We make crop-care equipment and sell it through farm dealers. Growers with small, steep or wet fields ask them for an agricultural spraying multirotor drone that one person can carry out, fill and fly.

1. Payload: 10 litres (10 kg) of spray. One battery must give 0.16 h of hover with a full tank, drawing no more than 3,500 W. The tank must spray empty within 8 minutes.
2. Take-off mass: at most 30 kg. Total thrust at 44.4 V: at least 1.6 times the take-off weight.
3. Ready to fly, nothing may reach beyond a 2.4 m circle. Packed for a pickup, it must fit 900 x 900 mm and 700 mm high.
4. One person readies it, packs it and changes the battery without tools.
5. It lands in stubble and on tilled soil: 150 mm clear under the belly, and no more than 50 kPa on average under the feet when full.
6. It takes the battery our dealers stock: 12 cells, 44.4 V, 14 Ah, 4.0 kg, case 138 x 228 x 62 mm. A handle with the power socket stands 70 mm out of one end.
7. It takes stock spares: GL 45 filler caps, and nozzle bodies with an M20 x 1.5 stem and 110-02 fan tips (0.8 L/min at 0.3 MPa).
8. It works outdoors in rain, spray drift and farm chemicals, and is hosed down afterwards.
9. A dealer must be able to change a broken arm with hand tools, without opening the electronics.
10. We plan 1,000 a year. Works cost without battery: at most 2,200 euros.

We have machining, sheet metal, welding, printing and assembly in house. Regular suppliers do plastics, rubber, castings, forgings, extrusions, composites, springs, plating, circuit boards and cable sets.

## Design

## What 10 litres asks of the air and the ground

I estimate 16.5 kg with battery and an empty tank, so 26.5 kg at take-off, or 260 N. The load cases are:

- Hover: 260 / 4 = 65 N a rotor with four rotors.
- Full throttle on a fresh battery: 150 N a rotor, and 120 N at 44.4 V.
- Energy: 3,500 W x 0.16 h = 560 Wh, from a battery of 44.4 x 14 = 622 Wh.

## Four rotors, arms that fold down, a saddle tank

| Choice | Taken | Set aside, and why |
|---|---|---|
| Rotors | Four, 720 mm | Six of equal disc area are 588 mm each. With the same tip gap they span about 2.3 m and add two motors and controllers. They could survive a motor failure; four cannot. |
| Fold | Downward | Sideways packs smaller, but thrust then pries on the pivot's cheeks and play shows as droop. Folding down, thrust closes the joint on a stop. |
| Tank | Saddle round the battery | A flat tank of the same plan is about 85 mm high. The battery's top would reach the body's underside at 420 mm. The saddle leaves 43 mm. |

The rotor axes stand 700 mm from the centre, 990 mm from their neighbours, which leaves 270 mm between discs. The tips span 1,400 + 720 = 2,120 mm.

## Rotor and motor

The 3,500 W limit allows each rotor 875 W in hover, at about 3,050 rpm (319 rad/s). At an assumed 85% motor efficiency that is 2.3 N m, against 3 N m continuous. Torque follows thrust, so 150 N needs 5.4 N m, against a 6 N m peak. At 100 rpm/V, 6 N m draws 63 A; the controller is rated for 80 A.

We buy the stator and magnet ring and turn the motor's frame ourselves, so the hub sits on a pilot on the bell. The shaft runs in two sealed 6901 bearings. The blades fold on 8 mm shoulder bolts and open as the rotor spins up.

The motor mount grips the arm tube with two ribs, which part it into three bays. A single drain beyond the tube's end would leave water standing in the other two. Each of these has a 4 mm hole on both sides of the tube, since only 0.9 mm is free beneath it. The holes lie close to the bay's outer rib, where water gathers when the arm is folded. In a nozzle cover the middle bay reaches about 23 mm further down, into the stem; a hole drilled through the stem's wall empties it.

## An arm joint that thrust tightens

Full thrust gives 150 N x 0.385 m = 57.8 N m about the pivot. A pad centred 41.5 mm above the pivot takes 1,390 N. Over about 24 x 13 mm that is 4.5 MPa, low for glass-filled nylon.

Against downward loads, a sprung lever wedges behind a steel pin 17 mm below the pivot. Its 4 degree slope takes up wear and should lock itself (tan 4° = 0.07, below dry steel friction); wet with spray, that must be tested. It snaps in unaided and a thumb is meant to release it; the force this takes after full thrust has wedged it tighter must be worked out. A disc spring brakes the fold, and the arm lands on rubber pads on the leg at 76 degrees.

## Arm tube: the cost aim decides

Carbon tube is the obvious choice, but four tubes and three plates of it work against 2,200 euros. I take phenolic laminate, 35 mm outside with a 2 mm wall. At the ferrule's end the stress is 150 x 297 x 17.5 / 28,300 = 28 MPa; the laminate's wet fatigue strength still has to be set against it. The price is flex: at about 8 GPa, hover bends the arm 2.5 mm. With about 1.3 kg at its end it rings near 22 Hz, which the rotors pass on their way to 51 Hz. An aluminium tube of the same size fits the same holes if tests demand it; it weighs about 100 g more.

The inner stub is a 45 x 2 mm aluminium tube. At its outer clamp it sees 150 x 578 = 86.7 N m, or 36 MPa with the peg holes taken off. A hole's edge sees about three times that, 108 MPa, against a yield of 276 MPa; in hover 47 MPa, against a fatigue strength of 97 MPa.

## Tank, legs and spray

The tank stands on lugs on the four legs, so on the ground its weight goes down the legs; only the bending from the lugs' 95 mm offset reaches the centre frame. Its floor slopes to a central sump. The battery slides out to the rear.

Two 0.8 L/min tips empty 10 litres in 6.3 minutes. Four would do it in half that, with twice the hoses and fittings. Both tips hang under the arms of one side. Spraying passes are flown sideways with that side trailing, which puts the tips 990 mm apart across the track.

## Pieces, materials and processes

| Pieces | Material | Process, and what it asks |
|---|---|---|
| Canopy, tray | ASA | Injection moulded; 2.2 mm walls, drafted |
| Lamp dome | PC | Injection moulded |
| Centre plates, deck | Phenolic laminate | Routed; rounded inside corners |
| Arm tubes | Phenolic laminate | Sawn, drilled and reamed in one jig |
| Stub clamps, 16 | Aluminium A380 | Die-cast; one shape for all |
| Stubs; heat sinks | Aluminium 6061; 6063 | Sawn tube; sawn extrusion |
| Hinge halves, legs, motor mounts, covers | PA6-GF30 | Injection moulded; ribs and open pockets |
| Blades | PA6-GF30 | Moulded round a brass bush |
| Latch lever; latch spring | Stainless 420; 304 | Laser-cut and hardened; coiled |
| Ferrules, motor bases, bells | Aluminium 6061 | Turned; bearing seats in one chucking |
| Hubs; hub caps | Aluminium 6061 | Milled; laser-cut |
| Rotor rings; shafts and spacers | Mild steel; stainless 303 | Turned |
| Tank | HDPE | Rotationally moulded; even 3 mm wall, large radii |
| Feet; fold buffers | EPDM | Pressed; die-cut |
| Gaskets, damping pad | Foam | Die-cut |
| Hose clips | PA6 | Injection moulded |
| Distribution and lamp boards | FR4 | Etched, soldered and varnished |

Bought: pump (5 L/min, 60 W), flow meter, strainers, fittings, electronics, connectors, bearings, pins and screws.

## Power, heat and hoses

Hover may draw 3,500 / 44.4 = 79 A. Two 6 AWG leads run from a 300 A plug to a distribution board. Each speed controller lies on an extruded saddle inside its stub, which carries about 16 W to the open air. The motor's three leads part at a plug in the hinge face, which a folded arm uncovers. Hoses are 12 mm to the pump and meter, and 8 mm to the nozzles, with slack for the fold.

## Assembly and service

1. Build the centre: plates, clamps, stubs with their controllers, board, tray.
2. Close the hinge blocks on the stubs; add tank and legs, one leg at a time.
3. Build the arms, plug in their leads and hang them on the pivots.
4. Fit the controller, canopy, propellers and battery.

To change an arm, a dealer folds it, pulls the motor plug and any hose, swings the arm up again and takes out one pivot bolt. The canopy stays on.

## Check against the brief

| Need | Verdict |
|---|---|
| 10 litres | To be tested by a weighed fill |
| 0.16 h at 3,500 W | To be tested; the rotor's hover power must be worked out first. 3,500 W uses 90% of the battery |
| Empty within 8 min | Met: 6.3 min at 0.3 MPa |
| 30 kg at take-off | To be weighed; 26.5 kg estimated |
| Thrust 1.6 times weight | To be tested; 480 / 260 = 1.85 expected |
| 2.4 m circle | Met: 2.12 m |
| Packed 900 x 900 x 700 | Met: about 785 x 785 x 616, blades folded toward the body |
| No tools | Met for the battery: strap and plug. Open for the arms until the latches' thumb force is known. Carrying 16.5 kg alone has to be tried; no carrying handle is in the model yet |
| 150 mm clear | Met: about 190 mm, under the suction hose |
| 50 kPa under the feet | Met: 65 N / 1,700 mm² = 38 kPa on average |
| Battery, caps, nozzles | Met: 138 mm case in a 146 mm bay, GL 45 neck, M20 x 1.5 thread |
| Rain, chemicals, hosing | To be tested; foam seals, drains in tray and motor mounts, varnished boards |
| Arm change | Met: one pivot bolt |
| 2,200 euros | Not costed; suppliers' prices, in-house work and moulds, shared over 1,000 a year, must be summed before release. Served by laminate instead of carbon, moulded hinges and legs, and two nozzles |

Weak spots, all still open:

- A lost rotor means a lost aircraft. So that it falls on nobody, the flight controller must still be set at the works to keep it inside a height limit and a fence, to refuse take-off without a fence, and to stop the other three rotors at once. The pilot must mark the fence for each field, with pilot and bystanders outside. Before release the safe distance still has to be worked out from speed and height; it may leave field edges unsprayed.
- Folded motor guards hang only 11 mm above a flat floor. In stubble or on clods they touch before the arm is down, so the legs must grow; 84 mm of packing height is free.
- Flown nose first, the two tips follow the same line. Coverage needs field tests.
- The tank has no baffles, so slosh at half fill needs flight tests.
- The tank's hollow feet hold back about 50 ml, so it must be rinsed.
- Bells must be balanced and blades paired by weight. Assembly needs a station for that.

design.py (build123d, millimetres) builds the pieces and their assembly, and ends with product, the parts list, where each made piece names the folder of its shop programs. Its other words: bodies: what moves as one, the first standing still; joins: how the copies of a body hold; joints: a tree, each at 0 in the pose drawn; stops: copies that meet at the end of a range; springs: their two ends; cables: drawn only; order: each copy with the way it comes from, and how far; show: about six seconds of the product at work; carries: the load of its use; yearly: how many are made in a year; spec: the ratings, loads, sizes and flows of such a product; drives: what moves each axis; tools: tool points with their payload; balances: it walks, flies, swims or balances. Part 1 of 4:

FILE: design.py
"""Four-rotor crop sprayer with folding arms and a 10 litre saddle tank."""

import math
from functools import cache

from build123d import *


# ---- Layout. Arms 1 to 4: near left, near right, far right, far left
ARM_Z = 455                      # arm axis above the ground
CORNERS = (-135, -45, 45, 135)
PIVOT_R, PIVOT_DROP = 315, 16    # fold axis: from the centre, and under the arm axis
ARM_LENGTH = 385                 # fold axis to rotor axis
FOLD_MAX = 76
FOLDS = (0, 0, FOLD_MAX, FOLD_MAX)
HANDS = (1, -1, 1, -1)           # 1 turns anticlockwise, seen from above
HUB_ANGLES = (90, 76, 98, 100)
BLADE_FOLDS = ((78, -90), (90, -90), (90, -90), (90, -90))
NOZZLE_ARMS, PLAIN_ARMS = (0, 3), (1, 2)
DRAFT, PIN_DRAFT = 1, 0.6
VOLTS, PEAK_THRUST = 44.4, 150   # twelve cells; newtons a rotor at the full 50.4 V, 120 at 44.4 V

# ---- Canopy and tray, heights from the arm axis
SHELL_WALL, SHELL_EDGE = 2.2, 7
BELLY_R, SPINE_W, SPINE_L = 148, 95, 190
NOSE_CORNER = ((80, 190), (95, 160))
CANOPY_RIDGE = ((-190, 0), (-178, 85), (-125, 145), (-50, 161), (125, 137), (180, 70), (190, 0))   # rear half
CANOPY_SHOULDER = ((93, 82), (48, 146))
BELLY_ARC, BELLY_TOP = 76, 103
RIM_OUT, RIM_T, RIM_GAP = 2.5, 2.2, 1
GASKET_T, COLLAR_L = 3, 6                            # foam, squeezed by a third at the rim and round the stubs
BROW_W, BROW_L, BROW_Y, BROW_DEPTH = 2.8, 66, -174, 0.7     # the groove across the nose
CATCH_AT, CATCH_D, CATCH_FLOOR = (106, 84.5), 17, 30.2
TRAY_DEPTH, TRAY_CHIN = 34.5, ((188, -6), (145, -34.5))
CHIN_SCREW, CHIN_WELL = (72, 174), 7
BELLY_SCREW, TRAY_BOSS_D = (122, 56), 9              # all eight screws stand near the rim, whose foam they squeeze
AERIAL_AT, AERIAL_SEAT, AERIAL_D = (-54, 171), -24, 6
DRAIN_AT, DRAIN_D = (62, 152), 4
FLOOR_DRAIN = 110                                    # the centre sheds rain and spray, and breathes and drains beneath
LEAD_AT, LEAD_HOLE, LEAD_D, WIRE_D = (32, 116), 14, 8.5, 4.2     # 6 and 12 AWG in silicone
LAMP_Y, LAMP_R, LAMP_WALL, LAMP_SCREW, LAMP_HOLE, LAMP_BOARD_R, LAMP_WIRE = -166.5, 21, 2, 12, 3.2, 17.5, 7

# ---- Centre frame
PLATE_T, PLATE_R, PLATE_CORNER = 3, 143, 12
STUB_D, STUB_WALL, STUB_FROM, STUB_TO = 45, 2, 66, 282
CLAMP_RS, CLAMP_H, CLAMP_T, CLAMP_BAND, CLAMP_BOLT, CLAMP_BOSS, CLAMP_GAP = (73, 122), 25, 7, 14, 27.5, 10, 0.4
CLAMP_PEG, STUB_HOLE, PLATE_PEG, PLATE_PEG_D, PLATE_PEG_H = 4.2, 4.2, 15, 3.9, 2.5
PLATE_EAR = ((87, 100), (87, 158), (76, 181), (66, 181), (24, 134), (24, 100))     # carries the post of a chin screw
ESC, ESC_R, SINK_SCREWS = (84, 35, 20), 152, (167, 221)                            # a speed controller lies in each stub, which is its heat sink
TOP_Z = CLAMP_H + PLATE_T
BAY_PLAY, DRIVER_NOTCH = 1.5, (36, 20)               # the board lifts out through the top plate, and a driver reaches the lamp
DECK_POST, DECK_H, DECK_NOTCH = (44, 78), 30, (64, 88)
BOARD_SCREW, BOARD_SPACER, BOARD_T = 36, 10, 2
BOARD_ARM, BOARD_W, BOARD_CUT = 84, 24, 60           # the board is a cross that reaches between the stubs
ARM_SOCKET, AUX_SOCKET, TERMINAL_AT, SIGNAL_R = (66, 11), (11, -68), (12, 62), 38
GPS_AT, GPS_PIN, POWER_AT, RADIO_AT = (0, -112), 9, (-112, 0), (112, 0)

# ---- Hinge: x outward and y up from the fold axis, z across
HINGE_WALL, HINGE_DRAFT, HALF_GAP = 3.5, 0.6, 0.2    # each half stands off the middle, so that the bolts squeeze the tube
FACE_X, STOP_Y, STOP_W, HOOD_PLAY = -12, (35, 48), 12, 0.8     # the block's face, and the socket's pad that thrust and latch press flat on it
BLOCK_X, BLOCK_TOP, BLOCK_BOTTOM, BLOCK_W = -79, 49, -13, 28
BLOCK_BOLTS, BLOCK_RIBS, BLOCK_GROOVES = ((-62, 44), (-20, 44)), (-59, -39), (-47, -52)
STUB_SCREW_X, PHASE_Y = -39, 22.5
LEG_BOLTS = ((-55, -26), (-30.5, -26))
CHEEK_T, LEG_PLAY, BOLT_SEAT = 4.5, 0.15, 8.5
KNUCKLE_R, KNUCKLE_W, LOBE_R = 10, 22, 6.5
PIVOT_D, PIVOT_L, BUSH_D, BUSH_L, BUSH_FLANGE = 8, 60, 10, 8, 15
FORK_W, FORK_GAP, FORK_R, PIVOT_BOSS, DISC_H = 28, 23.1, 11, 29.5, 1     # the nut squeezes a disc spring to 1000 N: 3 N m brake an arm that weighs 5 N m
SOCKET_R, SOCKET_END, HOOD_X, HOOD_TOP = 25.5, 72, 11, 55
SOCKET_BOLTS = ((20.5, 46), (56, 45), (66, -13))
CATCH_PIN, CATCH_PIN_D, CATCH_PIN_L = (-6, -17), 6, 24
LEVER_AT, LEVER_T, LEVER_PIN_D, LEVER_PIN_L, LEVER_OPEN = (36, -17), 5, 6, 20, 11
LEVER_WEDGE, LEVER_TAKE_UP = 4, 9                    # the nose's self-locking slope, and the degrees that it can close further as play and wear allow
BUFFER, BUFFER_Y, BUFFER_SIDE = (9, 20, 6), -41, 8.2      # two rubber pads on the leg take the folded arm
SPRING_X, SPRING_D, SPRING_WIRE, SPRING_COILS, SPRING_FITTED, SPRING_FREE, SPRING_TOP = 15, 6, 0.6, 7, 11.5, 17, -9
TUBE_D, TUBE_WALL, FERRULE_FROM, FERRULE_LIP, TUBE_PAST = 35, 2, 26, 2, 29
FERRULE_D, FERRULE_L, DOWEL_X, DOWEL_D, DOWEL_L = 42, 62, 48, 5, 8
PEG_D, PEG_HOLE = 4.95, 5.05                         # moulded pegs and steel dowels in reamed holes clock each rotor upright

# ---- Leg: x from the centre, y up from the ground
LEG_T, LEG_TOP, LEG_HEAD, LEG_END = 26, 426, 400, 5
LEG_INNER, LEG_OUTER = (252, 282), (292, 304)        # at the top, at the foot
LEG_FLANGE, LEG_WEB, LEG_RIB, LEG_CELLS = 3.2, 2.6, 2.4, 10
LUG_Z, LUG_T, LUG_TIP, LUG_GUSSET, LUG_HOLE = 268, 4.5, 189, (209, 218), 8     # the hole is wide enough for the tank's shrinkage
FOOT_L, FOOT_W, FOOT_H, FOOT_TOE = 52, 34, 12, 8
CLIP_Z, CLIP_SIDE, CLIP_REACH, CLIP_T, CLIP_PILOT, CLIP_DEPTH, CLIP_BOSS = 378, 7.5, 14, 4, 2.4, 10.5, 5.6

# ---- Motor mount and motor, from the rotor axis on the arm axis
MOUNT_X, MOUNT_W, MOUNT_TOP, MOUNT_RIM, MOUNT_WALL = (-45, 38), 23, 27, -9, 2.6
SADDLES, MOUNT_BOLT, MOUNT_BOSS = (-32, 24), 22.5, 12     # the clamp's ribs, each between two screws, on both sides of the rotor axis
MOTOR_BOLT, ROOF_T, LIMITER_D = (16, 14.5), 3.2, 6        # the motor's own screws, tight on metal sleeves
COVER_BOTTOM, COVER_SEAT, MOUNT_GAP = -21, -17, 0.3       # the screws close the gap, squeezing the tube, and come tight on their inserts
GUARD_R, GUARD_Z, GUARD_LEAN, GUARD_T, GUARD_SPAN = 67, (15, 33), 3, 3, 104
STRUT_ANGLES, STRUT_W, STRUT_T = (-90, -28, 28, 90), 4.4, 5     # no thicker than a moulded wall
END_WINDOW, COVER_DRAIN = (22, 16), 31               # the phase leads' way, and a drain beyond the tube's end
BAY_DRAIN = (4.5, 9)                                 # the other bays' drains: inward of each rib, and to both sides of the tube
STEM_D, STEM_END, STEM_PORT_Z, STEM_PORT_X, STEM_BORE, NOZZLE_M = (34.5, 25), -66, -35, -25, 12, 20
NOZZLE_TIP = -95
BASE_D, BASE_T, TOWER_D, TOWER_TOP = 66, 6, 32, 61
BEARING_D, BEARING_W, SHAFT_D, BEARING_Z = 24, 6, 12, (31, 55)   # 6901, stainless and sealed
STATOR_D, STATOR_H, STATOR_Z, SLOTS, POLES = 81, 20, 39, 36, 42
MAGNET_D, MOTOR_D, RING_Z = (82, 88), 92, (35, 63)
BELL_TOP, BELL_T, BELL_SPIGOT, BELL_VENTS, VENT_R, VENT_SLOT, VENT_SPAN = 69, 5, 4, 6, 31, 14, 18
HUB_PIVOT, HUB_T, HUB_END_R, HUB_SCREW, HUB_BLOCK, HUB_RECESS, HUB_CAP_T = 27, 9, 10, 14.5, 21, 20, 3
ROOT_T, ROOT_R, ROOT_NECK, ROOT_L, ROOT_BUSH, BLADE_BOLT_D, BLADE_WASHER, WAVE_T = 9, 14, 14.5, 20, 12, 8, 1, 0.5
ROOT_RIM, ROOT_RIB, ROOT_COLLAR, ROOT_WEB = 3, 2.5, 18.5, 4.6     # both faces of the root are cored round its bush
CORE_BLEND = (2, 0.6)                                # the cores' radii, in plan and at their floors
ROOT_TAPER, SHANK_T, SHANK_L = (10, 23), 5.8, 28     # past its washers the root thins to the shank, which flows into the aerofoil with no step
SHANK_W = ROOT_NECK - SHANK_T / 2 * math.tan(math.radians(DRAFT))
PROP_R, PROP_PITCH, BLADE_EDGE = 360, 318, 0.9       # lifts the full aircraft at about 3050 rpm
# from the pivot: station, leading edge, trailing edge, thickness, share of the full pitch angle
BLADE_ROWS = ((ROOT_TAPER[1], SHANK_W, -SHANK_W, SHANK_T, 0), (28, 14.7, -15.3, 5.8, 0.05), (35, 15.7, -18.7, 5.8, 0.25),
              (45, 18, -26, 5.6, 0.55), (65, 22, -40, 5, 0.8), (90, 23, -43, 4.4, 0.9), (125, 22, -40, 4.2, 0.95),
              (170, 19, -34, 3.8, 1), (220, 16, -28, 3.3, 1), (270, 13, -22, 2.7, 1), (310, 10, -18, 2.2, 1), (PROP_R - HUB_PIVOT, 5, -15, 1.8, 1))

# ---- Tank, heights from the ground
TANK_WALL, TANK_EDGE, TANK_L = 3, 12, 212
KEEL_Z, KEEL_W, FLOOR_SLOPE = 274, 22, 6.5
TANK_PLAN = ((130, 212), (178, 132), (204, 42))
TANK_SHOULDER = ((171, 398), (126, 443))
HORN_SLOPE = ((128, 415), (200, 447))
CHANNEL = ((73, 315), (77, 395), (101, 443))
LIP_Z, LIP_Y = 377, -122
TANK_FOOT_AT, TANK_FOOT_X, TANK_FOOT_W, TANK_FOOT_EDGE = 140, 112, 32, 6
FILLER_Z, FILLER_D, FILLER_H, FILLER_PITCH = 391, 45, 28, 4      # DIN 168 GL 45 round thread
SUMP_D, SUMP_H, SUMP_BLEND = (48, 20), 18, 12
SPOUT_D, SPOUT_L, SPOUT_PITCH = 18, 11, 3                        # DIN 168 GL 18 round thread
PUMP_AT, PUMP_FEET, PUMP_FOOT_H = (-90, -70), (30, 32), 16
METER_Y, METER_FEET = 95, 22
CABLE_CLIP_AT, CABLE_EYE = (-98, 345), (12, 0, -5)               # leads pump and meter cables past the battery's way out
STRAP_X, STRAP_W, STRAP_T = -33, 25, 1.5
BATTERY, BATTERY_Y = (138, 228, 62), -115                        # the strap pulls it into the bay's front corners
HANDLE, HANDLE_Z, HANDLE_EYE = (88, 70, 24), 18, (66, 44)
PLUS = 1                                                         # the battery's plus lies on this side of x, in plug, leads and board
INSERT = {4: (6.3, 5.6, 8), 5: (7.1, 6.4, 9.5)}                  # heat-set inserts: over the knurl, hole, length
FOOT_FLANGE, FLANGE_PLAY = (14, 1), 0.3                          # a foot insert's flange spans the lug's wide hole and takes the screw's pull


def mix(a, b, t):
    return a + (b - a) * t


def sin(a):
    return math.sin(math.radians(a))


def cos(a):
    return math.cos(math.radians(a))


def tan(a):
    return math.tan(math.radians(a))


def turned(p, a):
    return (p[0] * cos(a) - p[1] * sin(a), p[0] * sin(a) + p[1] * cos(a))


def fourfold(x, y):
    return [(x, y), (-x, y), (-x, -y), (x, -y)]


def outline(points, radius=0):
    """A flat face through points, its corners rounded."""
    area = sum(a[0] * b[1] - b[0] * a[1] for a, b in zip(points, [*points[1:], points[0]]))
    with BuildSketch() as s:
        Polygon(*(points if area > 0 else points[::-1]), align=None)
        if radius:
            fillet(s.vertices(), radius)
    return s.sketch


def pad(sketch, z0, z1, lean=DRAFT):
    """The sketch at height z0, drawn to z1 and narrowing by its draft."""
    way = (0, 0, math.copysign(1, z1 - z0))
    with BuildPart() as p:
        extrude(Pos(0, 0, z0) * sketch, amount=abs(z1 - z0), dir=way)
        if lean:
            draft([f for f in p.faces() if abs(f.normal_at().Z) < 0.5], Plane((0, 0, z0), z_dir=way), lean)
    return p.part


def post(d, at, z0, z1, lean=DRAFT):
    """A round boss or core pin of diameter d at z0, narrowing toward z1."""
    far = d / 2 - abs(z1 - z0) * tan(lean)
    plane = Plane((*at, z0), z_dir=(0, 0, z1 - z0))
    return Solid.make_cone(d / 2, far, abs(z1 - z0), plane) if lean else Solid.make_cylinder(d / 2, abs(z1 - z0), plane)


def cored(d, at, z0, z1):
    """A core pin that tapers from z0 to the diameter d at z1."""
    return post(d + 2 * abs(z1 - z0) * tan(PIN_DRAFT), at, z0, z1, PIN_DRAFT)


def rod(d, a, b):
    return Solid.make_cylinder(d / 2, (Vector(b) - Vector(a)).length, Plane(a, z_dir=Vector(b) - Vector(a)))


def brick(x, y, z):
    return Solid.make_box(x[1] - x[0], y[1] - y[0], z[1] - z[0], Plane((x[0], y[0], z[0])))


def spun(profile):
    """A profile of (radius, height) revolved about z."""
    with BuildPart() as p:
        revolve(Plane.XZ * outline(profile), Axis.Z)
    return p.part


def along_x(points, x0, x1):
    """An outline of (y, z) drawn along x."""
    return Solid.extrude((Plane.YZ.offset(x0) * outline(points)).face(), (x1 - x0, 0, 0))


def side_facet(a, b):
    """The plane through two points (x, z) that faces to the right of the way from a to b."""
    return Vector(a[0], 0, a[1]), Vector(b[1] - a[1], 0, a[0] - b[0]).normalized()


def end_facet(a, b):
    """The same for two points (y, z)."""
    return Vector(0, a[0], a[1]), Vector(0, b[1] - a[1], a[0] - b[0]).normalized()


def corner_facet(a, b, z, lean):
    """An upright plane through two points (x, y) at height z that faces to the left of their way, and leans in above."""
    flat = Vector(a[1] - b[1], b[0] - a[0], 0).normalized()
    return Vector(*a, z), flat * cos(lean) + Vector(0, 0, sin(lean))


def mirrored(facets, *axes):
    for axis in axes:
        flip = lambda v: Vector(-v.X, v.Y, v.Z) if axis == "x" else Vector(v.X, -v.Y, v.Z)
        facets = [*facets, *((flip(p), flip(n)) for p, n in facets)]
    return facets


def hull(facets, inset=0, edge=0):
    """The solid behind all facets, each moved in by inset, with edges of that radius."""
    with BuildPart() as p:
        Box(1500, 1500, 1500)
        for point, normal in facets:
            split(bisect_by=Plane(point - normal * inset, z_dir=normal), keep=Keep.BOTTOM)
        if edge:
            fillet(p.edges(), edge)
    return p.part


def above(z):
    return brick((-900, 900), (-900, 900), (z, z + 900))


def below(z):
    return brick((-900, 900), (-900, 900), (z - 900, z))


# ======== Canopy and tray
CHIN_ANGLE = math.degrees(math.atan2(TRAY_CHIN[0][1] - TRAY_CHIN[1][1], TRAY_CHIN[0][0] - TRAY_CHIN[1][0]))
LAMP_SEAT = Pos(0, LAMP_Y, -TRAY_DEPTH + (-LAMP_Y - TRAY_CHIN[1][0]) * tan(CHIN_ANGLE)) * Rot(180 - CHIN_ANGLE, 0, 0)
CATCHES, BELLY_SCREWS, CHIN_SCREWS, CHIN_SEAT = fourfold(*CATCH_AT), fourfold(*BELLY_SCREW), fourfold(*CHIN_SCREW), CLAMP_H - DECK_H - SHELL_WALL
AERIALS = [(AERIAL_AT[0], s * AERIAL_AT[1]) for s in (-1, 1)]
LEADS = [(s * LEAD_AT[0], LEAD_AT[1]) for s in (-1, 1, 0)]


def rim_plan(out):
    """The outline where canopy and tray meet, grown by out."""
    half = [(x * s, y) for s in (1, -1) for x, y in NOSE_CORNER[::-s]]
    with BuildSketch() as spine:
        add(outline([*half, *((-x, -y) for x, y in half)], SHELL_EDGE))
        offset(amount=out)
    with BuildSketch() as s:
        add(spine.sketch)
        Circle(BELLY_R + out)
    return s.sketch


def stub_arches():
    return [rod(STUB_D + 4 * RIM_GAP, (*turned((BELLY_R - 14, 0), a), 0), (*turned((BELLY_R + 30, 0), a), 0)) for a in CORNERS]


@cache
def canopy_body(inset):
    """A faceted spine across a round belly, with a notch for each screw and its driver."""
    ridge = [end_facet(b, a) for a, b in zip(CANOPY_RIDGE, CANOPY_RIDGE[1:])]
    sides = mirrored([side_facet((SPINE_W, 0), CANOPY_SHOULDER[0]), side_facet(*CANOPY_SHOULDER)], "x")
    corners = mirrored([corner_facet(*NOSE_CORNER, 0, 4)], "x", "y")
    spine = hull([*ridge, *sides, *corners, (Vector(0, 0, -30), Vector(0, 0, -1))], inset, SHELL_EDGE - inset)
    r = BELLY_R - inset
    with BuildPart() as p:
        with BuildSketch(Plane.XZ) as s:
            Polygon((0, -20), (r + 20 * tan(2), -20), (r - (BELLY_TOP - inset) * tan(2), BELLY_TOP - inset), (0, BELLY_TOP - inset), align=None)
            fillet(s.vertices().group_by(Axis.Y)[-1].sort_by(Axis.X)[-1], BELLY_ARC - inset)
        revolve(axis=Axis.Z)
        for x, y in CATCHES:
            with BuildSketch() as notch:
                SlotCenterPoint((x + math.copysign(20, x), y), (x, y), CATCH_D + 2 * inset + 3)
            add(pad(notch.sketch, BELLY_TOP + 5, CATCH_FLOOR - inset, 1.2), mode=Mode.SUBTRACT)
        add(spine)
    return p.part


@cache
def canopy_skin():
    with BuildPart() as p:
        add(canopy_body(0))
        with BuildPart(mode=Mode.SUBTRACT):
            add(pad(Pos(0, BROW_Y) * outline(fourfold(BROW_L / 2, BROW_W / 2), 1), BELLY_TOP, CANOPY_RIDGE[1][1] - 5, 0.6))
            add(hull([end_facet(*CANOPY_RIDGE[2:0:-1])], BROW_DEPTH), mode=Mode.SUBTRACT)
        add(below(RIM_GAP), mode=Mode.SUBTRACT)
        add(pad(rim_plan(RIM_OUT), RIM_GAP, RIM_GAP + RIM_T, 0))
    return p.part


def canopy_hollows():
    return [canopy_body(SHELL_WALL), *stub_arches(), *(post(4.5, at, CATCH_FLOOR - 5, CATCH_FLOOR + 1, 0) for at in CATCHES)]


@cache
def make_canopy():
    with BuildPart() as p:
        add(canopy_skin())
        for hollow in canopy_hollows():
            add(hollow, mode=Mode.SUBTRACT)
    return p.part


@cache
def tray_body(inset):
    ends = mirrored([end_facet(*TRAY_CHIN[::-1]), end_facet((SPINE_L - 1, -30), (SPINE_L, 0))], "y")
    sides = mirrored([side_facet((SPINE_W - 5, -30), (SPINE_W, 0))], "x")
    corners = mirrored([corner_facet(*NOSE_CORNER, 0, -2)], "x", "y")
    spine = hull([*ends, *sides, *corners, (Vector(0, 0, 30), Vector(0, 0, 1)), (Vector(0, 0, -TRAY_DEPTH), Vector(0, 0, -1))], inset, SHELL_EDGE - 2 - inset)
    r, floor = BELLY_R - inset, inset - TRAY_DEPTH
    with BuildPart() as p:
        with BuildSketch(Plane.XZ) as s:
            Polygon((0, floor), (r + floor * tan(2), floor), (r + 20 * tan(2), 20), (0, 20), align=None)
            fillet(s.vertices().group_by(Axis.Y)[0].sort_by(Axis.X)[-1], SHELL_EDGE - 2 - inset)
        revolve(axis=Axis.Z)
        add(spine)
        for at in AERIALS:
            add(post(17 - 2 * inset, at, -5, AERIAL_SEAT + inset, 3))
        for at in CHIN_SCREWS:
            add(cored(CHIN_WELL + 2 * inset, at, -TRAY_DEPTH, CHIN_SEAT + inset), mode=Mode.SUBTRACT)
    return p.part


@cache
def tray_skin():
    with BuildPart() as p:
        add(tray_body(0))
        add(above(-RIM_GAP), mode=Mode.SUBTRACT)
        add(pad(rim_plan(RIM_OUT), -RIM_GAP - RIM_T, -RIM_GAP, 0))
    return p.part


def tray_hollows():
    with BuildPart() as room:
        add(tray_body(SHELL_WALL))
        for at in BELLY_SCREWS:
            add(post(TRAY_BOSS_D, at, -TRAY_DEPTH, -TOP_Z), mode=Mode.SUBTRACT)
    holes = [(3.4, [*BELLY_SCREWS, *CHIN_SCREWS]), (AERIAL_D + 0.2, AERIALS), (DRAIN_D, [*fourfold(*DRAIN_AT), (FLOOR_DRAIN, 0), (-FLOOR_DRAIN, 0)]), (LEAD_HOLE, LEADS), (LAMP_WIRE, [(0, LAMP_Y)])]
    return [room.part, *stub_arches(), *(post(d, at, -TRAY_DEPTH - 1, -4, 0) for d, places in holes for at in places)]


@cache
def make_tray(drilled=True):
    with BuildPart() as p:
        add(tray_skin())
        for hollow in tray_hollows():
            add(hollow, mode=Mode.SUBTRACT)
        if drilled:
            for s in (-1, 1):
                add(LAMP_SEAT * post(LAMP_HOLE, (s * LAMP_SCREW, 0), 1, -SHELL_WALL - 1, 0), mode=Mode.SUBTRACT)
    return p.part


def gasket_plan(nose):
    """One of the four strips of the rim between two stubs."""
    with BuildSketch() as s:
        add(rim_plan(RIM_OUT))
        add(rim_plan(-SHELL_WALL), mode=Mode.SUBTRACT)
        for a in (45, -45):
            Rectangle(4 * BELLY_R, STUB_D + 2 * GASKET_T, rotation=a, mode=Mode.SUBTRACT)
    return s.faces().sort_by(Axis.Y if nose else Axis.X)[-1]


def make_nose_gasket():
    with BuildPart() as p:
        extrude(gasket_plan(True), amount=GASKET_T, dir=(0, 0, 1))
    return p.part


def make_side_gasket():
    with BuildPart() as p:
        extrude(gasket_plan(False), amount=GASKET_T, dir=(0, 0, 1))
    return p.part


def make_stub_seal():
    """Foam tape, wound round the stub where the shells' wall meets it."""
    with BuildSketch() as wall:
        add(rim_plan(1.5))
        add(rim_plan(1.5 - COLLAR_L), mode=Mode.SUBTRACT)
    with BuildPart() as p:
        add(rod(STUB_D + 2 * GASKET_T, (SPINE_W, 0, 0), (SPINE_L, 0, 0)))
        add(rod(STUB_D, (SPINE_W, 0, 0), (SPINE_L, 0, 0)), mode=Mode.SUBTRACT)
        extrude(wall.sketch.rotate(Axis.Z, -CORNERS[0]), amount=STUB_D, both=True, mode=Mode.INTERSECT)
    return p.part


LAMP_BOARD_T = 1.6


def lamp_dome_skin():
    with BuildPart() as p:
        Sphere(LAMP_R, arc_size1=0, align=None)
    return p.part


def make_lamp_dome():
    """Its two bosses press the lamp board against the tray."""
    with BuildPart() as room:
        Sphere(LAMP_R - LAMP_WALL)
        for s in (-1, 1):
            add(post(7, (s * LAMP_SCREW, 0), LAMP_R, LAMP_BOARD_T), mode=Mode.SUBTRACT)
    with BuildPart() as p:
        add(lamp_dome_skin())
        add(room.part, mode=Mode.SUBTRACT)
        for s in (-1, 1):
            add(cored(2.15, (s * LAMP_SCREW, 0), 0, 14), mode=Mode.SUBTRACT)
    return p.part


def make_lamp_board():
    with BuildPart() as p:
        with BuildSketch():
            Circle(LAMP_BOARD_R)
            with GridLocations(2 * LAMP_SCREW, 0, 2, 1):
                Circle(1.6, mode=Mode.SUBTRACT)
        extrude(amount=LAMP_BOARD_T)
    return p.part


# ======== Tank
def floor_z(x):
    return KEEL_Z + max(abs(x) - KEEL_W, 0) * tan(FLOOR_SLOPE)


TANK_LEAN, CORNER_LEAN = 2.5, 6.5
TANK_FLOOR = [(Vector(0, 0, KEEL_Z), Vector(0, 0, -1)), *mirrored([side_facet((KEEL_W, KEEL_Z), (200, floor_z(200)))], "x")]
TANK_ENDS = mirrored([corner_facet((0, TANK_L), TANK_PLAN[0], 290, TANK_LEAN + 1.5)], "y")
SHOULDER_AT, SHOULDER_WAY = side_facet(*TANK_SHOULDER)
FILLER_SEAT = Location(Plane((mix(TANK_SHOULDER[0][0], TANK_SHOULDER[1][0], (FILLER_Z - TANK_SHOULDER[0][1]) / (TANK_SHOULDER[1][1] - TANK_SHOULDER[0][1])), 0, FILLER_Z), (0, 1, 0), SHOULDER_WAY))


PUMP_SEAT = Pos(*PUMP_AT, floor_z(PUMP_AT[0])) * Rot(0, FLOOR_SLOPE, 0)
METER = Pos(0, METER_Y, KEEL_Z)
REAR_AT, REAR_WAY = TANK_ENDS[0]
CABLE_CLIP = Location(Plane(REAR_AT + Vector(CABLE_CLIP_AT[0], (REAR_AT.Z - CABLE_CLIP_AT[1]) * REAR_WAY.Z / REAR_WAY.Y, CABLE_CLIP_AT[1] - REAR_AT.Z), (-1, 0, 0), -REAR_WAY))
PUMP_SCREWS, METER_SCREWS = fourfold(*PUMP_FEET), [(0, s * METER_FEET) for s in (-1, 1)]
TANK_FEET = [Pos(math.copysign(TANK_FOOT_AT, cos(a)), math.copysign(TANK_FOOT_AT, sin(a)), LUG_Z) * Rot(0, 0, 0 if cos(a) > 0 else 180) for a in CORNERS]
FIXINGS = [*(PUMP_SEAT * Pos(*at) for at in PUMP_SCREWS), *(METER * Pos(*at) for at in METER_SCREWS), CABLE_CLIP]
POCKETS = [*((5, place) for place in TANK_FEET), *((4, place) for place in FIXINGS)]
SPOUT_END, POCKET_SPARE = KEEL_Z - SUMP_H - SPOUT_L, 1
THREAD_DEPTH, THREAD_TURNS, THREAD_PLAY, TANK_BLEND = 0.4, 2, 0.3, 2     # the depth is in pitches
FILLER_CORE, SPOUT_CORE = FILLER_D - 2 * THREAD_DEPTH * FILLER_PITCH, SPOUT_D - 2 * THREAD_DEPTH * SPOUT_PITCH
FILLER_BORE, SPOUT_BORE = 36, 10
MOUTH, OUTLET = FILLER_SEAT * Pos(0, 0, FILLER_H), Pos(0, 0, SPOUT_END) * Rot(0, 0, -35)


def saddle_body():
    """A faceted saddle: two horns beside a channel, and a battery bay behind the front lip."""
    walls = mirrored([corner_facet(a, b, 305, lean) for a, b, lean in zip(TANK_PLAN, TANK_PLAN[1:], (CORNER_LEAN, TANK_LEAN))], "x", "y")
    sides = mirrored([corner_facet(TANK_PLAN[2], (TANK_PLAN[2][0], 0), 305, TANK_LEAN), (SHOULDER_AT, SHOULDER_WAY)], "x")
    saddle = [(Vector(0, 0, HORN_SLOPE[0][1]), Vector(0, 0, -1)), *mirrored([end_facet(*HORN_SLOPE)], "y")]
    lower, upper = (mirrored([side_facet(a, b)], "x") for a, b in zip(CHANNEL, CHANNEL[1:]))
    lip, bay = ((Vector(0, 0, z), Vector(0, 0, -1)) for z in (LIP_Z, CHANNEL[0][1]))
    with BuildPart() as p:
        add(hull([*TANK_FLOOR, *TANK_ENDS, *walls, *sides]))
        for cut in (saddle, [*lower, lip], [*upper, lip], [*lower, bay, end_facet((LIP_Y, LIP_Z), (LIP_Y + 3, CHANNEL[0][1]))]):
            add(hull(cut), mode=Mode.SUBTRACT)
        fillet(p.edges(), TANK_EDGE)
    return p.part


def flared(profile, blends):
    """A profile of (radius, height) with some of its corners rounded, revolved about z."""
    with BuildPart() as p:
        with BuildSketch(Plane.XZ) as s:
            add(outline(profile))
            for corner, radius in blends:
                fillet(s.vertices().sort_by_distance(profile[corner])[0], radius)
        revolve(axis=Axis.Z)
    return p.part


def sump_body(inset):
    """A funnel that flows out of the floor and ends in the outlet's spout."""
    (top, tip), low = (d / 2 for d in SUMP_D), KEEL_Z - SUMP_H
    lean = math.degrees(math.atan2(top - tip, SUMP_H))
    flank, spout, rim = lambda z: tip + (z - low) * tan(lean) - inset / cos(lean), SPOUT_CORE / 2 - inset, top + 2 * SUMP_BLEND
    waist, brim = low + (spout - flank(low)) / tan(lean), floor_z(rim) + inset + 0.3
    tail = [(spout, SPOUT_END + inset), (spout, waist)] if inset > 0 else [(flank(low - 5), low - 5)]
    return flared([(0, tail[0][1]), *tail, (flank(KEEL_Z + inset), KEEL_Z + inset), (rim, brim), (0, brim)], [(-3, SUMP_BLEND + inset)])


def tank_foot_body(inset):
    """A hollow foot that stands on a leg's lug."""
    with BuildSketch() as s:
        SlotCenterPoint((mix(TANK_FOOT_X + TANK_FOOT_W / 2 - TANK_FOOT_AT, 0, 0.5), 0), (0, 0), TANK_FOOT_W - 2 * inset)
    with BuildPart() as p:
        add(pad(s.sketch, floor_z(TANK_FOOT_AT) - LUG_Z + 8, inset, 2))
        fillet(p.edges().group_by(Axis.Z)[0], TANK_FOOT_EDGE - inset)
    return p.part


def insert_pocket(d, wall):
    """The mould's round-ended pin for an insert's pocket, with the wall that melts onto it."""
    r, depth = d / 2 + wall, INSERT[d][2] + POCKET_SPARE + 1.2 + wall
    return flared([(0, -1), (r + 0.4, -1), (r, depth), (0, depth)], [(2, r - 0.2)])


def flange_seat(wall):
    """The collar of a foot's pin, which sinks the insert's flange flush, with the wall that melts onto it."""
    r, depth = FOOT_FLANGE[0] / 2 + FLANGE_PLAY + wall, FOOT_FLANGE[1] + wall
    return flared([(0, -1), (r + 0.2, -1), (r, depth), (0, depth)], [(2, FLANGE_PLAY + wall)])


def drilled_pocket(d):
    r, depth = INSERT[d][1] / 2, INSERT[d][2] + POCKET_SPARE
    return spun([(0, -1), (r, -1), (r, depth), (0, depth + r / tan(60))])


def threaded_neck(core, pitch, length, turns, play=0, seal=0):
    """From its mouth downward, with the turns of a coarse thread; with play, the bore that is screwed tight onto it over a seal."""
    root, crest = core / 2 - 0.2 * pitch + play, core / 2 + THREAD_DEPTH * pitch + play
    foot, top = 0.34 * pitch + play, 0.12 * pitch + play
    with BuildPart() as turn:
        with BuildLine():
            Helix(pitch, pitch, root)
        with BuildSketch(Plane.XZ):
            add(outline([(root, -foot), (crest, -top), (crest, top), (root, foot)]))
        sweep(is_frenet=True)
    with BuildPart() as p:
        add(post(core + 2 * play, (0, 0), seal, -length, 0).rotate(Axis.Z, 45))
        for k in range(turns):
            add(Pos(0, 0, play - (k + 1.6) * pitch) * turn.part)
    return p.part


@cache
def tank_body(inset):
    """The outside, or with its wall for inset the room for the liquid."""
    with BuildPart() as p:
        add(saddle_body())
        if inset:
            offset(amount=-inset)
        neck = post(FILLER_CORE - 2 * inset, (0, 0), -inset, -FILLER_H - 2 * TANK_WALL, 0) if inset else threaded_neck(FILLER_CORE, FILLER_PITCH, FILLER_H + TANK_WALL, THREAD_TURNS)
        for part in (*(place * tank_foot_body(inset) for place in TANK_FEET), MOUTH * neck):
            add(part)
            fillet(p.edges(Select.NEW), TANK_BLEND + inset)
        add(sump_body(inset))
        if not inset:
            add(OUTLET * Rot(180, 0, 0) * threaded_neck(SPOUT_CORE, SPOUT_PITCH, SPOUT_L + 4, THREAD_TURNS))
        add([place * insert_pocket(d, inset) for d, place in POCKETS], mode=Mode.SUBTRACT)
        add([place * flange_seat(inset) for place in TANK_FEET], mode=Mode.SUBTRACT)
    return p.part


@cache
def make_tank(drilled=True):
    with BuildPart() as p:
        add(tank_body(0))
        add(tank_body(TANK_WALL), mode=Mode.SUBTRACT)
        if drilled:
            add(MOUTH * post(FILLER_BORE, (0, 0), 1, -FILLER_H, 0), mode=Mode.SUBTRACT)
            add(OUTLET * post(SPOUT_BORE, (0, 0), -1, SPOUT_L + 5, 0), mode=Mode.SUBTRACT)
            add([place * drilled_pocket(d) for d, place in POCKETS], mode=Mode.SUBTRACT)
    return p.part


STRAINER_T, CAP_T, CAP_H = 1.5, 4, 21


def make_filler_cap():
    """From its liner, which presses the strainer's rim onto the neck; the knob is its breather."""
    with BuildPart() as p:
        add(post(FILLER_D + 8, (0, 0), CAP_T - CAP_H, CAP_T))
        fillet(p.edges().group_by(Axis.Z)[-1], 2)
        for k in range(12):
            add(post(4, turned((FILLER_D / 2 + 3.5, 0), 30 * k), CAP_T - CAP_H, CAP_T - 4, 2))
        add(post(14, (0, 0), CAP_T, CAP_T + 3, 15))
        add(Pos(0, 0, -STRAINER_T) * threaded_neck(FILLER_CORE, FILLER_PITCH, FILLER_H, THREAD_TURNS + 2, THREAD_PLAY, STRAINER_T), mode=Mode.SUBTRACT)
    return p.part


def make_filler_strainer():
    rim, r = FILLER_CORE / 2, FILLER_BORE / 2 - 0.4
    return spun([(0, -55), (r - 4, -55), (r, 0), (rim, 0), (rim, STRAINER_T), (r - 1, STRAINER_T), (r - 5, -54), (0, -54)])


STRAINER_PORT, SPOUT_THREAD = (30, -37), 8


def make_outlet_strainer():
    """A strainer bowl with a union nut and seal for the spout, and a 12 mm push-in port."""
    with BuildPart() as p:
        add(spun([(0, 0), (9, 0), (9, -6), (12, -8), (12, -43), (8, -48), (0, -48)]))
        with BuildSketch(Plane.XY.offset(-3)):
            RegularPolygon(14, 6)
        extrude(amount=SPOUT_THREAD + 3)
        add(rod(18, (0, 0, STRAINER_PORT[1]), (STRAINER_PORT[0], 0, STRAINER_PORT[1])))
        add(Rot(180, 0, 0) * threaded_neck(SPOUT_CORE, SPOUT_PITCH, 2 * SPOUT_L, THREAD_TURNS + 2, THREAD_PLAY), mode=Mode.SUBTRACT)
        add(post(SPOUT_BORE, (0, 0), 0, -43, 0), mode=Mode.SUBTRACT)
        add(rod(12, (0, 0, STRAINER_PORT[1]), (STRAINER_PORT[0], 0, STRAINER_PORT[1])), mode=Mode.SUBTRACT)
    return p.part


PUMP_AXIS, PUMP_PORT, FOOT_PLATE_T = -30, (48, 44, -40), 2


def make_pump():
    """Motor, foot plate and diaphragm head, from the middle of its plate; the cap on the head holds the bypass valve's spring."""
    with BuildPart() as p:
        add(pad(outline(fourfold(PUMP_FEET[0] + 8, PUMP_FEET[1] + 7), 6), 0, -FOOT_PLATE_T, 0))
        add(brick((-30, 30), (-12, 12), (-10, -1)))
        with BuildPart(Plane.YZ.offset(-80)) as can:
            with Locations((0, PUMP_AXIS)):
                Cylinder(24, 108, align=(Align.CENTER, Align.CENTER, Align.MIN))
            fillet(can.edges().group_by(Axis.X)[0], 4)
        for x0, x1, w in ((14, 28, 25), (28, 60, 27), (61, 72, 26)):
            with BuildSketch(Plane.YZ.offset(x0 - 1)):
                with Locations((0, PUMP_AXIS - 1)):
                    RectangleRounded(2 * w, 2 * w, 9)
            extrude(amount=x1 - x0 + 1)
        for y, z in fourfold(18, 18):
            add(rod(7, (72, y, PUMP_AXIS - 1 + z), (74.5, y, PUMP_AXIS - 1 + z)))
        add(rod(18, (71, 0, PUMP_AXIS - 1), (75, 0, PUMP_AXIS - 1)))
        add(rod(17, (PUMP_PORT[0], -PUMP_PORT[1], PUMP_PORT[2]), PUMP_PORT))
        for s in (-1, 1):
            add(rod(12, (PUMP_PORT[0], s * PUMP_PORT[1], PUMP_PORT[2]), (PUMP_PORT[0], s * 28, PUMP_PORT[2])), mode=Mode.SUBTRACT)
        add(rod(32, (-66, 0, PUMP_AXIS), (-4, 0, PUMP_AXIS)), mode=Mode.SUBTRACT)
        add(rod(8.1, (-81, 0, PUMP_AXIS), (22, 0, PUMP_AXIS)), mode=Mode.SUBTRACT)
        for at in PUMP_SCREWS:
            add(post(13, at, 0, PUMP_FOOT_H, 0))
            add(post(4.5, at, PUMP_FOOT_H, -FOOT_PLATE_T - 1, 0), mode=Mode.SUBTRACT)
            add(post(9, at, -FOOT_PLATE_T, -70, 0), mode=Mode.SUBTRACT)
    return p.part


def make_pump_rotor():
    with BuildPart() as p:
        add(rod(31, (-65.9, 0, PUMP_AXIS), (-4.1, 0, PUMP_AXIS)))
        add(rod(8, (-78, 0, PUMP_AXIS), (20, 0, PUMP_AXIS)))
    return p.part


METER_PORT, TEE_L = (28, -15), 20


def make_flow_meter():
    with BuildPart() as p:
        with BuildSketch():
            SlotCenterToCenter(2 * METER_FEET, 14, rotation=90)
        extrude(amount=-FOOT_PLATE_T)
        add(post(32, (0, 0), 0, -27, 0))
        add(rod(17, (-METER_PORT[0], 0, METER_PORT[1]), (METER_PORT[0], 0, METER_PORT[1])))
        add(rod(12, (-METER_PORT[0], 0, METER_PORT[1]), (METER_PORT[0], 0, METER_PORT[1])), mode=Mode.SUBTRACT)
        for at in METER_SCREWS:
            add(post(4.5, at, 1, -FOOT_PLATE_T - 1, 0), mode=Mode.SUBTRACT)
    return p.part


def make_cable_clip():
    x, _, z = CABLE_EYE
    with BuildPart() as p:
        add(brick((-5, x), (-5, 5), (-FOOT_PLATE_T, 0)))
        add(rod(-2 * z - 0.2, (x, -5, z), (x, 5, z)))
        add(rod(7, (x, -5, z), (x, 5, z)), mode=Mode.SUBTRACT)
        add(post(4.5, (0, 0), 0, -FOOT_PLATE_T, 0), mode=Mode.SUBTRACT)
    return p.part


def make_tee():
    """A 12 mm plug-in stem and two 8 mm push-in ports."""
    with BuildPart() as p:
        add(rod(12, (-26, 0, 0), (0, 0, 0)))
        add(rod(14, (0, -TEE_L, 0), (0, TEE_L, 0)))
        add(rod(8, (0, -TEE_L, 0), (0, TEE_L, 0)), mode=Mode.SUBTRACT)
        add(rod(7, (-26, 0, 0), (0, 0, 0)), mode=Mode.SUBTRACT)
    return p.part


BATTERY_Z, BATTERY_END = CHANNEL[0][1], BATTERY_Y + BATTERY[1]
PLUG_AT = (0, BATTERY_END + HANDLE[1], HANDLE_Z + HANDLE[2] / 2)
PLUG_NOSE, PLUG_GRIP, PLUG_PITCH = (36, 15, 14), (40, 20, 42), 20


def make_battery():
    """From the floor of its bay. Its keyed socket faces the bay's open end, in the bar of the handle."""
    w, length, h = BATTERY
    with BuildSketch() as loop:
        with Locations((0, BATTERY_END + HANDLE[1] / 2 - 5)):
            RectangleRounded(HANDLE[0], HANDLE[1] + 10, 9)
        with Locations((0, BATTERY_END + 4 + HANDLE_EYE[1] / 2)):
            RectangleRounded(*HANDLE_EYE, 8, mode=Mode.SUBTRACT)
    with BuildPart() as p:
        add(brick((-w / 2, w / 2), (BATTERY_Y, BATTERY_END), (0, h)))
        chamfer(p.edges().group_by(Axis.Z)[0], 8)
        chamfer(p.edges().group_by(Axis.Z)[-1], 2)
        add(pad(loop.sketch, HANDLE_Z, HANDLE_Z + HANDLE[2], 0))
        extrude(Pos(*PLUG_AT) * Rot(-90, 0, 0) * keyed(PLUG_NOSE), amount=PLUG_NOSE[2], dir=(0, -1, 0), mode=Mode.SUBTRACT)
    return p.part


def make_battery_plug():
    """Two poles and four data pins; the cut corners let it in one way only."""
    with BuildPart() as p:
        extrude(outline(fourfold(PLUG_GRIP[0] / 2, PLUG_GRIP[1] / 2), 5), amount=PLUG_GRIP[2], dir=(0, 0, 1))
        for z in (22, 28, 34):
            for s in (-1, 1):
                add(rod(3, (s * PLUG_GRIP[0] / 2, -10, z), (s * PLUG_GRIP[0] / 2, 10, z)), mode=Mode.SUBTRACT)
        extrude(keyed(PLUG_NOSE), amount=PLUG_NOSE[2], dir=(0, 0, -1))
    return p.part


def make_strap():
    """Round the tank and its sump and over the battery, with its buckle on the front lip."""
    top, bar = max(LIP_Z, BATTERY_Z + BATTERY[2]), (PLUG_AT[1], BATTERY_Z + HANDLE_Z + HANDLE[2] + 1)
    facets = [TANK_FLOOR[2], *TANK_ENDS, (Vector(0, 0, top), Vector(0, 0, 1)), end_facet(bar, (BATTERY_END, top + 1)), end_facet((TANK_L, BATTERY_Z + 2), bar)]
    loops = []
    for out in (STRAP_T, 0):
        x0, x1 = (STRAP_X + s * (STRAP_W / 2 + STRAP_T - 2 * out) for s in (-1, 1))
        with BuildPart() as loop:
            add(hull([*facets, (Vector(x1, 0, 0), Vector(1, 0, 0)), (Vector(x0, 0, 0), Vector(-1, 0, 0))], -out))
            fillet([e for e in loop.edges() if e.length < 2 * STRAP_W and abs(e.tangent_at().X) > 0.9], TANK_EDGE - 1 + out)
            add(sump_body(-out) & brick((x0 - out, x1 + out), (-TANK_L, TANK_L), (0, BATTERY_Z)))
        loops.append(loop.part)
    with BuildPart() as p:
        add(loops[0])
        add(loops[1], mode=Mode.SUBTRACT)
        add(pad(Pos(STRAP_X + 4, 24 - TANK_L) * outline(fourfold(STRAP_W / 2 + 6, 12), 4), top + 0.5, top + 12, 8))
    return p.part


def make_grommet():
    r, bore = LEAD_HOLE / 2, LEAD_D / 2
    return spun([(bore, -2), (r + 2, -2), (r + 2, 0), (r, 0), (r, SHELL_WALL), (r + 1.5, SHELL_WALL), (r + 1.5, SHELL_WALL + 1.5), (bore, SHELL_WALL + 1.5)])


def make_aerial():
    return spun([(0, 5), (AERIAL_D / 2, 5), (AERIAL_D / 2, 0), (4.5, 0), (4, -10), (3, -12), (2.6, -38), (1.5, -40), (0, -40)])


# ======== Centre frame and electronics
CLAMP_BOLTS = [turned((r, s * CLAMP_BOLT), a) for a in CORNERS for r in CLAMP_RS for s in (-1, 1)]
PLATE_PEGS = [turned((r, s * PLATE_PEG), a) for a in CORNERS for r in CLAMP_RS for s in (-1, 1)]
DECK_POSTS, BOARD_SCREWS = fourfold(*DECK_POST), fourfold(BOARD_SCREW, BOARD_SCREW)
CLINCH_HOLE = {3: 4.2, 4: 5.4}
LEAD_WINDOW = (92, 24)


def plate_plan(ears=()):
    with BuildSketch() as s:
        Circle(PLATE_R)
        Rectangle(2 * PLATE_R - 14, 2 * PLATE_R - 14, mode=Mode.INTERSECT)
        fillet(s.vertices(), PLATE_CORNER)
        for sx, sy in ears:
            add(outline([(sx * x, sy * y) for x, y in PLATE_EAR], 5))
        for amount in (3, -3) if ears else ():     # rounds the inside corners for the cutter
            offset(amount=amount)
        for d, places in ((4.5, CLAMP_BOLTS), (PLATE_PEG_D + 0.1, PLATE_PEGS)):
            with Locations(*places):
                Circle(d / 2, mode=Mode.SUBTRACT)
    return s.sketch


def make_bottom_plate():
    with BuildPart() as p:
        with BuildSketch():
            add(plate_plan())
            with PolarLocations(LEAD_AT[1], 4):
                SlotOverall(*LEAD_WINDOW, rotation=90, mode=Mode.SUBTRACT)
            with Locations(*BOARD_SCREWS, *BELLY_SCREWS):
                Circle(CLINCH_HOLE[3] / 2, mode=Mode.SUBTRACT)
        extrude(amount=PLATE_T)
    return p.part


def make_top_plate():
    with BuildPart() as p:
        with BuildSketch():
            add(plate_plan(fourfold(1, 1)))
            add(offset(outline(BOARD_PLAN, 2), BAY_PLAY, mode=Mode.PRIVATE), mode=Mode.SUBTRACT)
            with GridLocations(0, 2 * PLATE_R - 14, 1, 2):
                RectangleRounded(*DRIVER_NOTCH, 6, mode=Mode.SUBTRACT)
            for d, places in ((CLINCH_HOLE[3], [*DECK_POSTS, *CHIN_SCREWS]), (CLINCH_HOLE[4], CATCHES), (4.2, [GPS_AT]), (4, [(GPS_AT[0] + GPS_PIN, GPS_AT[1])])):
                with Locations(*places):
                    Circle(d / 2, mode=Mode.SUBTRACT)
        extrude(amount=PLATE_T)
    return p.part


def make_deck():
    with BuildPart() as p:
        with BuildSketch() as s:
            Rectangle(2 * DECK_POST[0] + 12, 2 * DECK_POST[1] + 12)
            with GridLocations(0, 2 * DECK_POST[1] + 12, 1, 2):
                Rectangle(*DECK_NOTCH, mode=Mode.SUBTRACT)
            fillet(s.vertices(), 6)
            with Locations(*DECK_POSTS):
                Circle(3.4 / 2, mode=Mode.SUBTRACT)
        extrude(amount=PLATE_T)
    return p.part


def clamp_skin():
    with BuildPart() as p:
        add(pad(outline(fourfold(CLAMP_BAND / 2, CLAMP_BOLT)), CLAMP_GAP, CLAMP_H))
        add(rod(2 * CLAMP_H + 1, (-10, 0, 0), (10, 0, 0)), mode=Mode.INTERSECT)
        add(pad(outline(fourfold(CLAMP_T / 2, CLAMP_BOLT)), CLAMP_GAP, CLAMP_H))
        for s in (-1, 1):
            add(post(CLAMP_BOSS, (0, s * CLAMP_BOLT), CLAMP_GAP, CLAMP_H))
            add(post(PLATE_PEG_D, (0, s * PLATE_PEG), CLAMP_H, CLAMP_H + PLATE_PEG_H, 8))
    return p.part


def make_stub_clamp():
    """Half a clamp; the gap between two halves lets the bolts squeeze the stub. One peg clocks the stub, two stand in the plate."""
    with BuildPart() as p:
        add(clamp_skin())
        add(rod(STUB_D, (-10, 0, 0), (10, 0, 0)), mode=Mode.SUBTRACT)
        add(post(CLAMP_PEG, (0, 0), CLAMP_H - 1, STUB_D / 2 - STUB_WALL, 2))
        for s in (-1, 1):
            add(post(6.2, (0, s * CLAMP_BOLT), CLAMP_GAP, CLAMP_H, 2), mode=Mode.SUBTRACT)
    return p.part


STUB_SCREW_R, STUB_SCREW_HOLE, CROSS_L, CROSS_TAP = PIVOT_R + STUB_SCREW_X, 4.3, 40, 10
STUB_PEG_R, STUB_BORE, SINK_HOLE = PIVOT_R + BLOCK_RIBS[0], STUB_D - 2 * STUB_WALL, 3.4


def make_stub():
    with BuildPart() as p:
        with BuildSketch(Plane.YZ.offset(STUB_FROM)):
            Circle(STUB_D / 2)
            Circle(STUB_D / 2 - STUB_WALL, mode=Mode.SUBTRACT)
        extrude(amount=STUB_TO - STUB_FROM)
        for d, r in ((STUB_SCREW_HOLE, STUB_SCREW_R), (PEG_HOLE, STUB_PEG_R)):
            add(rod(d, (r, -STUB_D, 0), (r, STUB_D, 0)), mode=Mode.SUBTRACT)
        with Locations(*((r, 0) for r in CLAMP_RS)):
            Hole(STUB_HOLE / 2)
        for r in SINK_SCREWS:
            add(post(SINK_HOLE, (r, 0), 0, -STUB_D, 0), mode=Mode.SUBTRACT)
    return p.part


SINK_TOP = -ESC[2] / 2
SINK_HOLLOWS = [[(s * 4, SINK_TOP - 2), (s * 13.5, SINK_TOP - 2), (s * 9.5, SINK_TOP - 5.8), (s * 4, SINK_TOP - 8)] for s in (-1, 1)]


def sink_plan():
    """Across the stub: flat under the speed controller, and round where it lies in the bore."""
    with BuildSketch() as s:
        Circle(STUB_BORE / 2)
        with Locations((0, SINK_TOP)):
            Rectangle(ESC[1] - 2, STUB_BORE, align=(Align.CENTER, Align.MAX), mode=Mode.INTERSECT)
        for hollow in SINK_HOLLOWS:
            add(outline(hollow), mode=Mode.SUBTRACT)
    return s.sketch


def make_heat_sink():
    """Two screws draw it into heat-conducting paste. Through 32 cm2 it gives 16 W of hover to the stub, which stands in the open air, and to its clamps."""
    with BuildPart() as p:
        extrude(Plane.YZ.offset(ESC_R) * sink_plan(), amount=ESC[0], dir=(1, 0, 0))
        for r in SINK_SCREWS:
            add(post(3, (r, 0), -STUB_D / 2, SINK_TOP, 0), mode=Mode.SUBTRACT)
    return p.part


def make_speed_controller():
    with BuildPart() as p:
        add(brick((ESC_R, ESC_R + ESC[0]), (-ESC[1] / 2, ESC[1] / 2), (SINK_TOP, SINK_TOP + ESC[2])))
        fillet(p.edges().filter_by(Axis.X), 3)
    return p.part

def make_stub_spacer():
    """It stands across the stub and takes the block's two screws."""
    with BuildPart() as p:
        with BuildSketch(Plane.XZ):
            RegularPolygon(3.5, 6, major_radius=False)
        extrude(amount=CROSS_L / 2, both=True)
        for s in (-1, 1):
            add(rod(4, (0, s * CROSS_L / 2, 0), (0, s * (CROSS_L / 2 - CROSS_TAP), 0)), mode=Mode.SUBTRACT)
    return p.part


BUNG_L, BUNG_WAYS = 4, ((WIRE_D, 0, 3), (WIRE_D, 0, -3), (3, 5, 0))     # each lead's size, height and side


def make_stub_bung():
    """A split rubber stopper that is closed round the speed controller's three leads; it keeps splashes from the hinge out of the centre."""
    r = STUB_BORE / 2 + 0.4
    with BuildPart() as p:
        add(spun([(0, -1.5), (STUB_D / 2, -1.5), (STUB_D / 2, 0), (r, 0), (r, BUNG_L), (r - 2.5, BUNG_L), (r - 2.5, 0.5), (0, 0.5)]))
        for d, up, side in BUNG_WAYS:
            with Locations((-up, side)):
                Hole(d / 2 + 0.1)
    return p.part


BOARD_Z = BOARD_SPACER - CLAMP_H
BOARD_PLAN = [turned(p, a) for a in (0, 90, 180, 270) for p in ((BOARD_CUT, -BOARD_W), (BOARD_ARM, -BOARD_W), (BOARD_ARM, BOARD_W), (BOARD_CUT, BOARD_W))]
ARM_SOCKETS = [(math.copysign(ARM_SOCKET[0], cos(a)), math.copysign(ARM_SOCKET[1], sin(a))) for a in CORNERS]
AUX_SOCKETS = [(s * AUX_SOCKET[0], AUX_SOCKET[1]) for s in (-1, 1)]
XT90, XT90_PITCH, XT90_HOLE, XT30, XT30_PITCH = (21, 10.4, 20), 10.9, 6.2, (10.2, 5.2, 11), 5     # AMASS XT90 and XT30U
TERMINALS = [(s * PLUS * TERMINAL_AT[0], TERMINAL_AT[1]) for s in (1, -1)]     # plus, minus
TERMINAL, TERMINAL_PINS, TERMINAL_PITCH, TERMINAL_HOLE, LUG_L, PALM_T = (16, 9), 6, 2.54, 1.5, 28, 2


def make_distribution_board():
    with BuildPart() as p:
        with BuildSketch():
            add(outline(BOARD_PLAN, 2))
            with Locations(*BOARD_SCREWS):
                Circle(1.6, mode=Mode.SUBTRACT)
            with Locations(*ARM_SOCKETS), GridLocations(XT90_PITCH, 0, 2, 1):
                Circle(XT90_HOLE / 2, mode=Mode.SUBTRACT)
            with Locations(*AUX_SOCKETS), GridLocations(0, XT30_PITCH, 1, 2):
                Circle(2.7 / 2, mode=Mode.SUBTRACT)
            with Locations(*TERMINALS), GridLocations(TERMINAL_PITCH, TERMINAL_PITCH, TERMINAL_PINS, TERMINAL_PINS):
                Circle(TERMINAL_HOLE / 2, mode=Mode.SUBTRACT)
        extrude(amount=BOARD_T)
    return p.part


def make_terminal():
    w, h = TERMINAL
    with BuildPart() as p:
        Box(w, w, h, align=(Align.CENTER, Align.CENTER, Align.MIN))
        add(post(6, (0, 0), h, 1, 0), mode=Mode.SUBTRACT)
    return p.part


def make_cable_lug():
    """Crimped on a battery lead, its barrel sleeved."""
    r = LEAD_D / 2 + 0.8
    with BuildPart() as p:
        with BuildSketch():
            SlotCenterPoint((4, 0), (0, 0), 12)
            Circle(3.2, mode=Mode.SUBTRACT)
        extrude(amount=PALM_T)
        add(rod(2 * r, (11, 0, r), (LUG_L, 0, r)))
    return p.part


def keyed(size, inset=0):
    """The outline of an AMASS XT plug: two cut corners let it in one way only."""
    x, y = size[0] / 2 - inset, size[1] / 2 - inset
    return outline([(-x, -y), (x - y * 0.6, -y), (x, -y * 0.4), (x, y * 0.4), (x - y * 0.6, y), (-x, y)])


def xt_socket(size):
    with BuildPart() as p:
        extrude(keyed(size), amount=size[2] / 2)
        extrude(keyed(size, 0.9), amount=size[2] - 0.5)
    return p.part


def xt_plug(size):
    with BuildPart() as p:
        extrude(keyed(size), amount=size[2])
        extrude(keyed(size, 0.9), amount=size[2] / 2, mode=Mode.SUBTRACT)
    return p.part


def make_arm_socket():
    return xt_socket(XT90)


def make_arm_plug():
    return xt_plug(XT90)


def make_small_socket():
    return xt_socket(XT30)


def make_small_plug():
    return xt_plug(XT30)


PHASE_BODY, PHASE_NOSE, PHASE_FRONT, PHASE_BACK, PHASE_GRIP, PHASE_PITCH = (24, 11), (21, 8, 10), 3, -16, 15, 7


def make_phase_socket():
    """From the block's face; the two halves of the block close between its flanges. A folded arm lays it open to the fingers."""
    w, h = (size / 2 for size in PHASE_BODY)
    with BuildPart() as p:
        add(pad(outline(fourfold(w, h), 2), PHASE_BACK, PHASE_FRONT, 0))
        for z in (0.1, -HINGE_WALL - 1.8):
            add(pad(outline(fourfold(w + 1.5, h + 1.5), 3), z, z + 1.5, 0))
        add(pad(keyed(PHASE_NOSE), PHASE_FRONT, PHASE_FRONT - PHASE_NOSE[2], 0), mode=Mode.SUBTRACT)
    return p.part


def make_phase_plug():
    """On the motor's leads; it passes through the arm tube."""
    with BuildPart() as p:
        add(pad(outline(fourfold(PHASE_BODY[0] / 2, PHASE_BODY[1] / 2), 2), PHASE_FRONT, PHASE_FRONT + PHASE_GRIP, 0))
        add(pad(keyed(PHASE_NOSE), PHASE_FRONT, PHASE_FRONT - PHASE_NOSE[2], 0))
    return p.part


CONTROLLER, POWER_MODULE, RECEIVER, PAD_T, GPS_MAST = (50, 72, 16), (36, 52, 15), (28, 46, 12), 4, 88


def case(size):
    """A cased module with a row of sockets in each end."""
    with BuildPart() as p:
        extrude(outline(fourfold(size[0] / 2, size[1] / 2), 4), amount=size[2])
        chamfer(p.edges().group_by(Axis.Z)[-1], 1.2)
        for s in (-1, 1):
            with Locations((0, s * size[1] / 2, size[2] / 2)):
                Box(size[0] - 12, 8, 6, mode=Mode.SUBTRACT)
    return p.part


def make_flight_controller():
    return case(CONTROLLER)


def make_power_module():
    return case(POWER_MODULE)


def make_radio_receiver():
    return case(RECEIVER)


def make_damping_pad():
    with BuildPart() as p:
        with BuildSketch():
            RectangleRounded(CONTROLLER[0] - 4, CONTROLLER[1] - 4, 4)
            RectangleRounded(CONTROLLER[0] - 26, CONTROLLER[1] - 30, 4, mode=Mode.SUBTRACT)
        extrude(amount=PAD_T)
    return p.part


def make_satellite_receiver():
    """The pin beside its stud keeps the compass pointing ahead."""
    with BuildPart() as p:
        add(spun([(0, -10), (2, -10), (2, 0), (13, 0), (13, 3), (4, 7), (4, GPS_MAST - 4), (25, GPS_MAST), (25, GPS_MAST + 9), (20, GPS_MAST + 14), (0, GPS_MAST + 14)]))
        add(post(3.9, (GPS_PIN, 0), 0, -PLATE_T, 0))
    return p.part


POST_STUD, POST_TAP = 6, 7


def hex_post(length):
    with BuildPart() as p:
        with BuildSketch():
            RegularPolygon(2.75, 6, major_radius=False)
        extrude(amount=length)
        add(post(3, (0, 0), 0, -POST_STUD, 0))
        add(post(3, (0, 0), length, length - POST_TAP, 0), mode=Mode.SUBTRACT)
    return p.part


# ======== Legs
def leg_edge(edge, z):
    return mix(*edge, (LEG_TOP - z) / (LEG_TOP - LEG_END))


LEG_HOLES = [(PIVOT_R + x, ARM_Z - PIVOT_DROP + y) for x, y in LEG_BOLTS]
TANK_SCREW_R = TANK_FOOT_AT * math.sqrt(2)
LEG_PLAN = [(LEG_INNER[1], LEG_END), (LEG_OUTER[1], LEG_END), (leg_edge(LEG_OUTER, LEG_TOP - 12), LEG_TOP - 12), (LEG_OUTER[0] - 7, LEG_TOP), (LEG_INNER[0], LEG_TOP)]
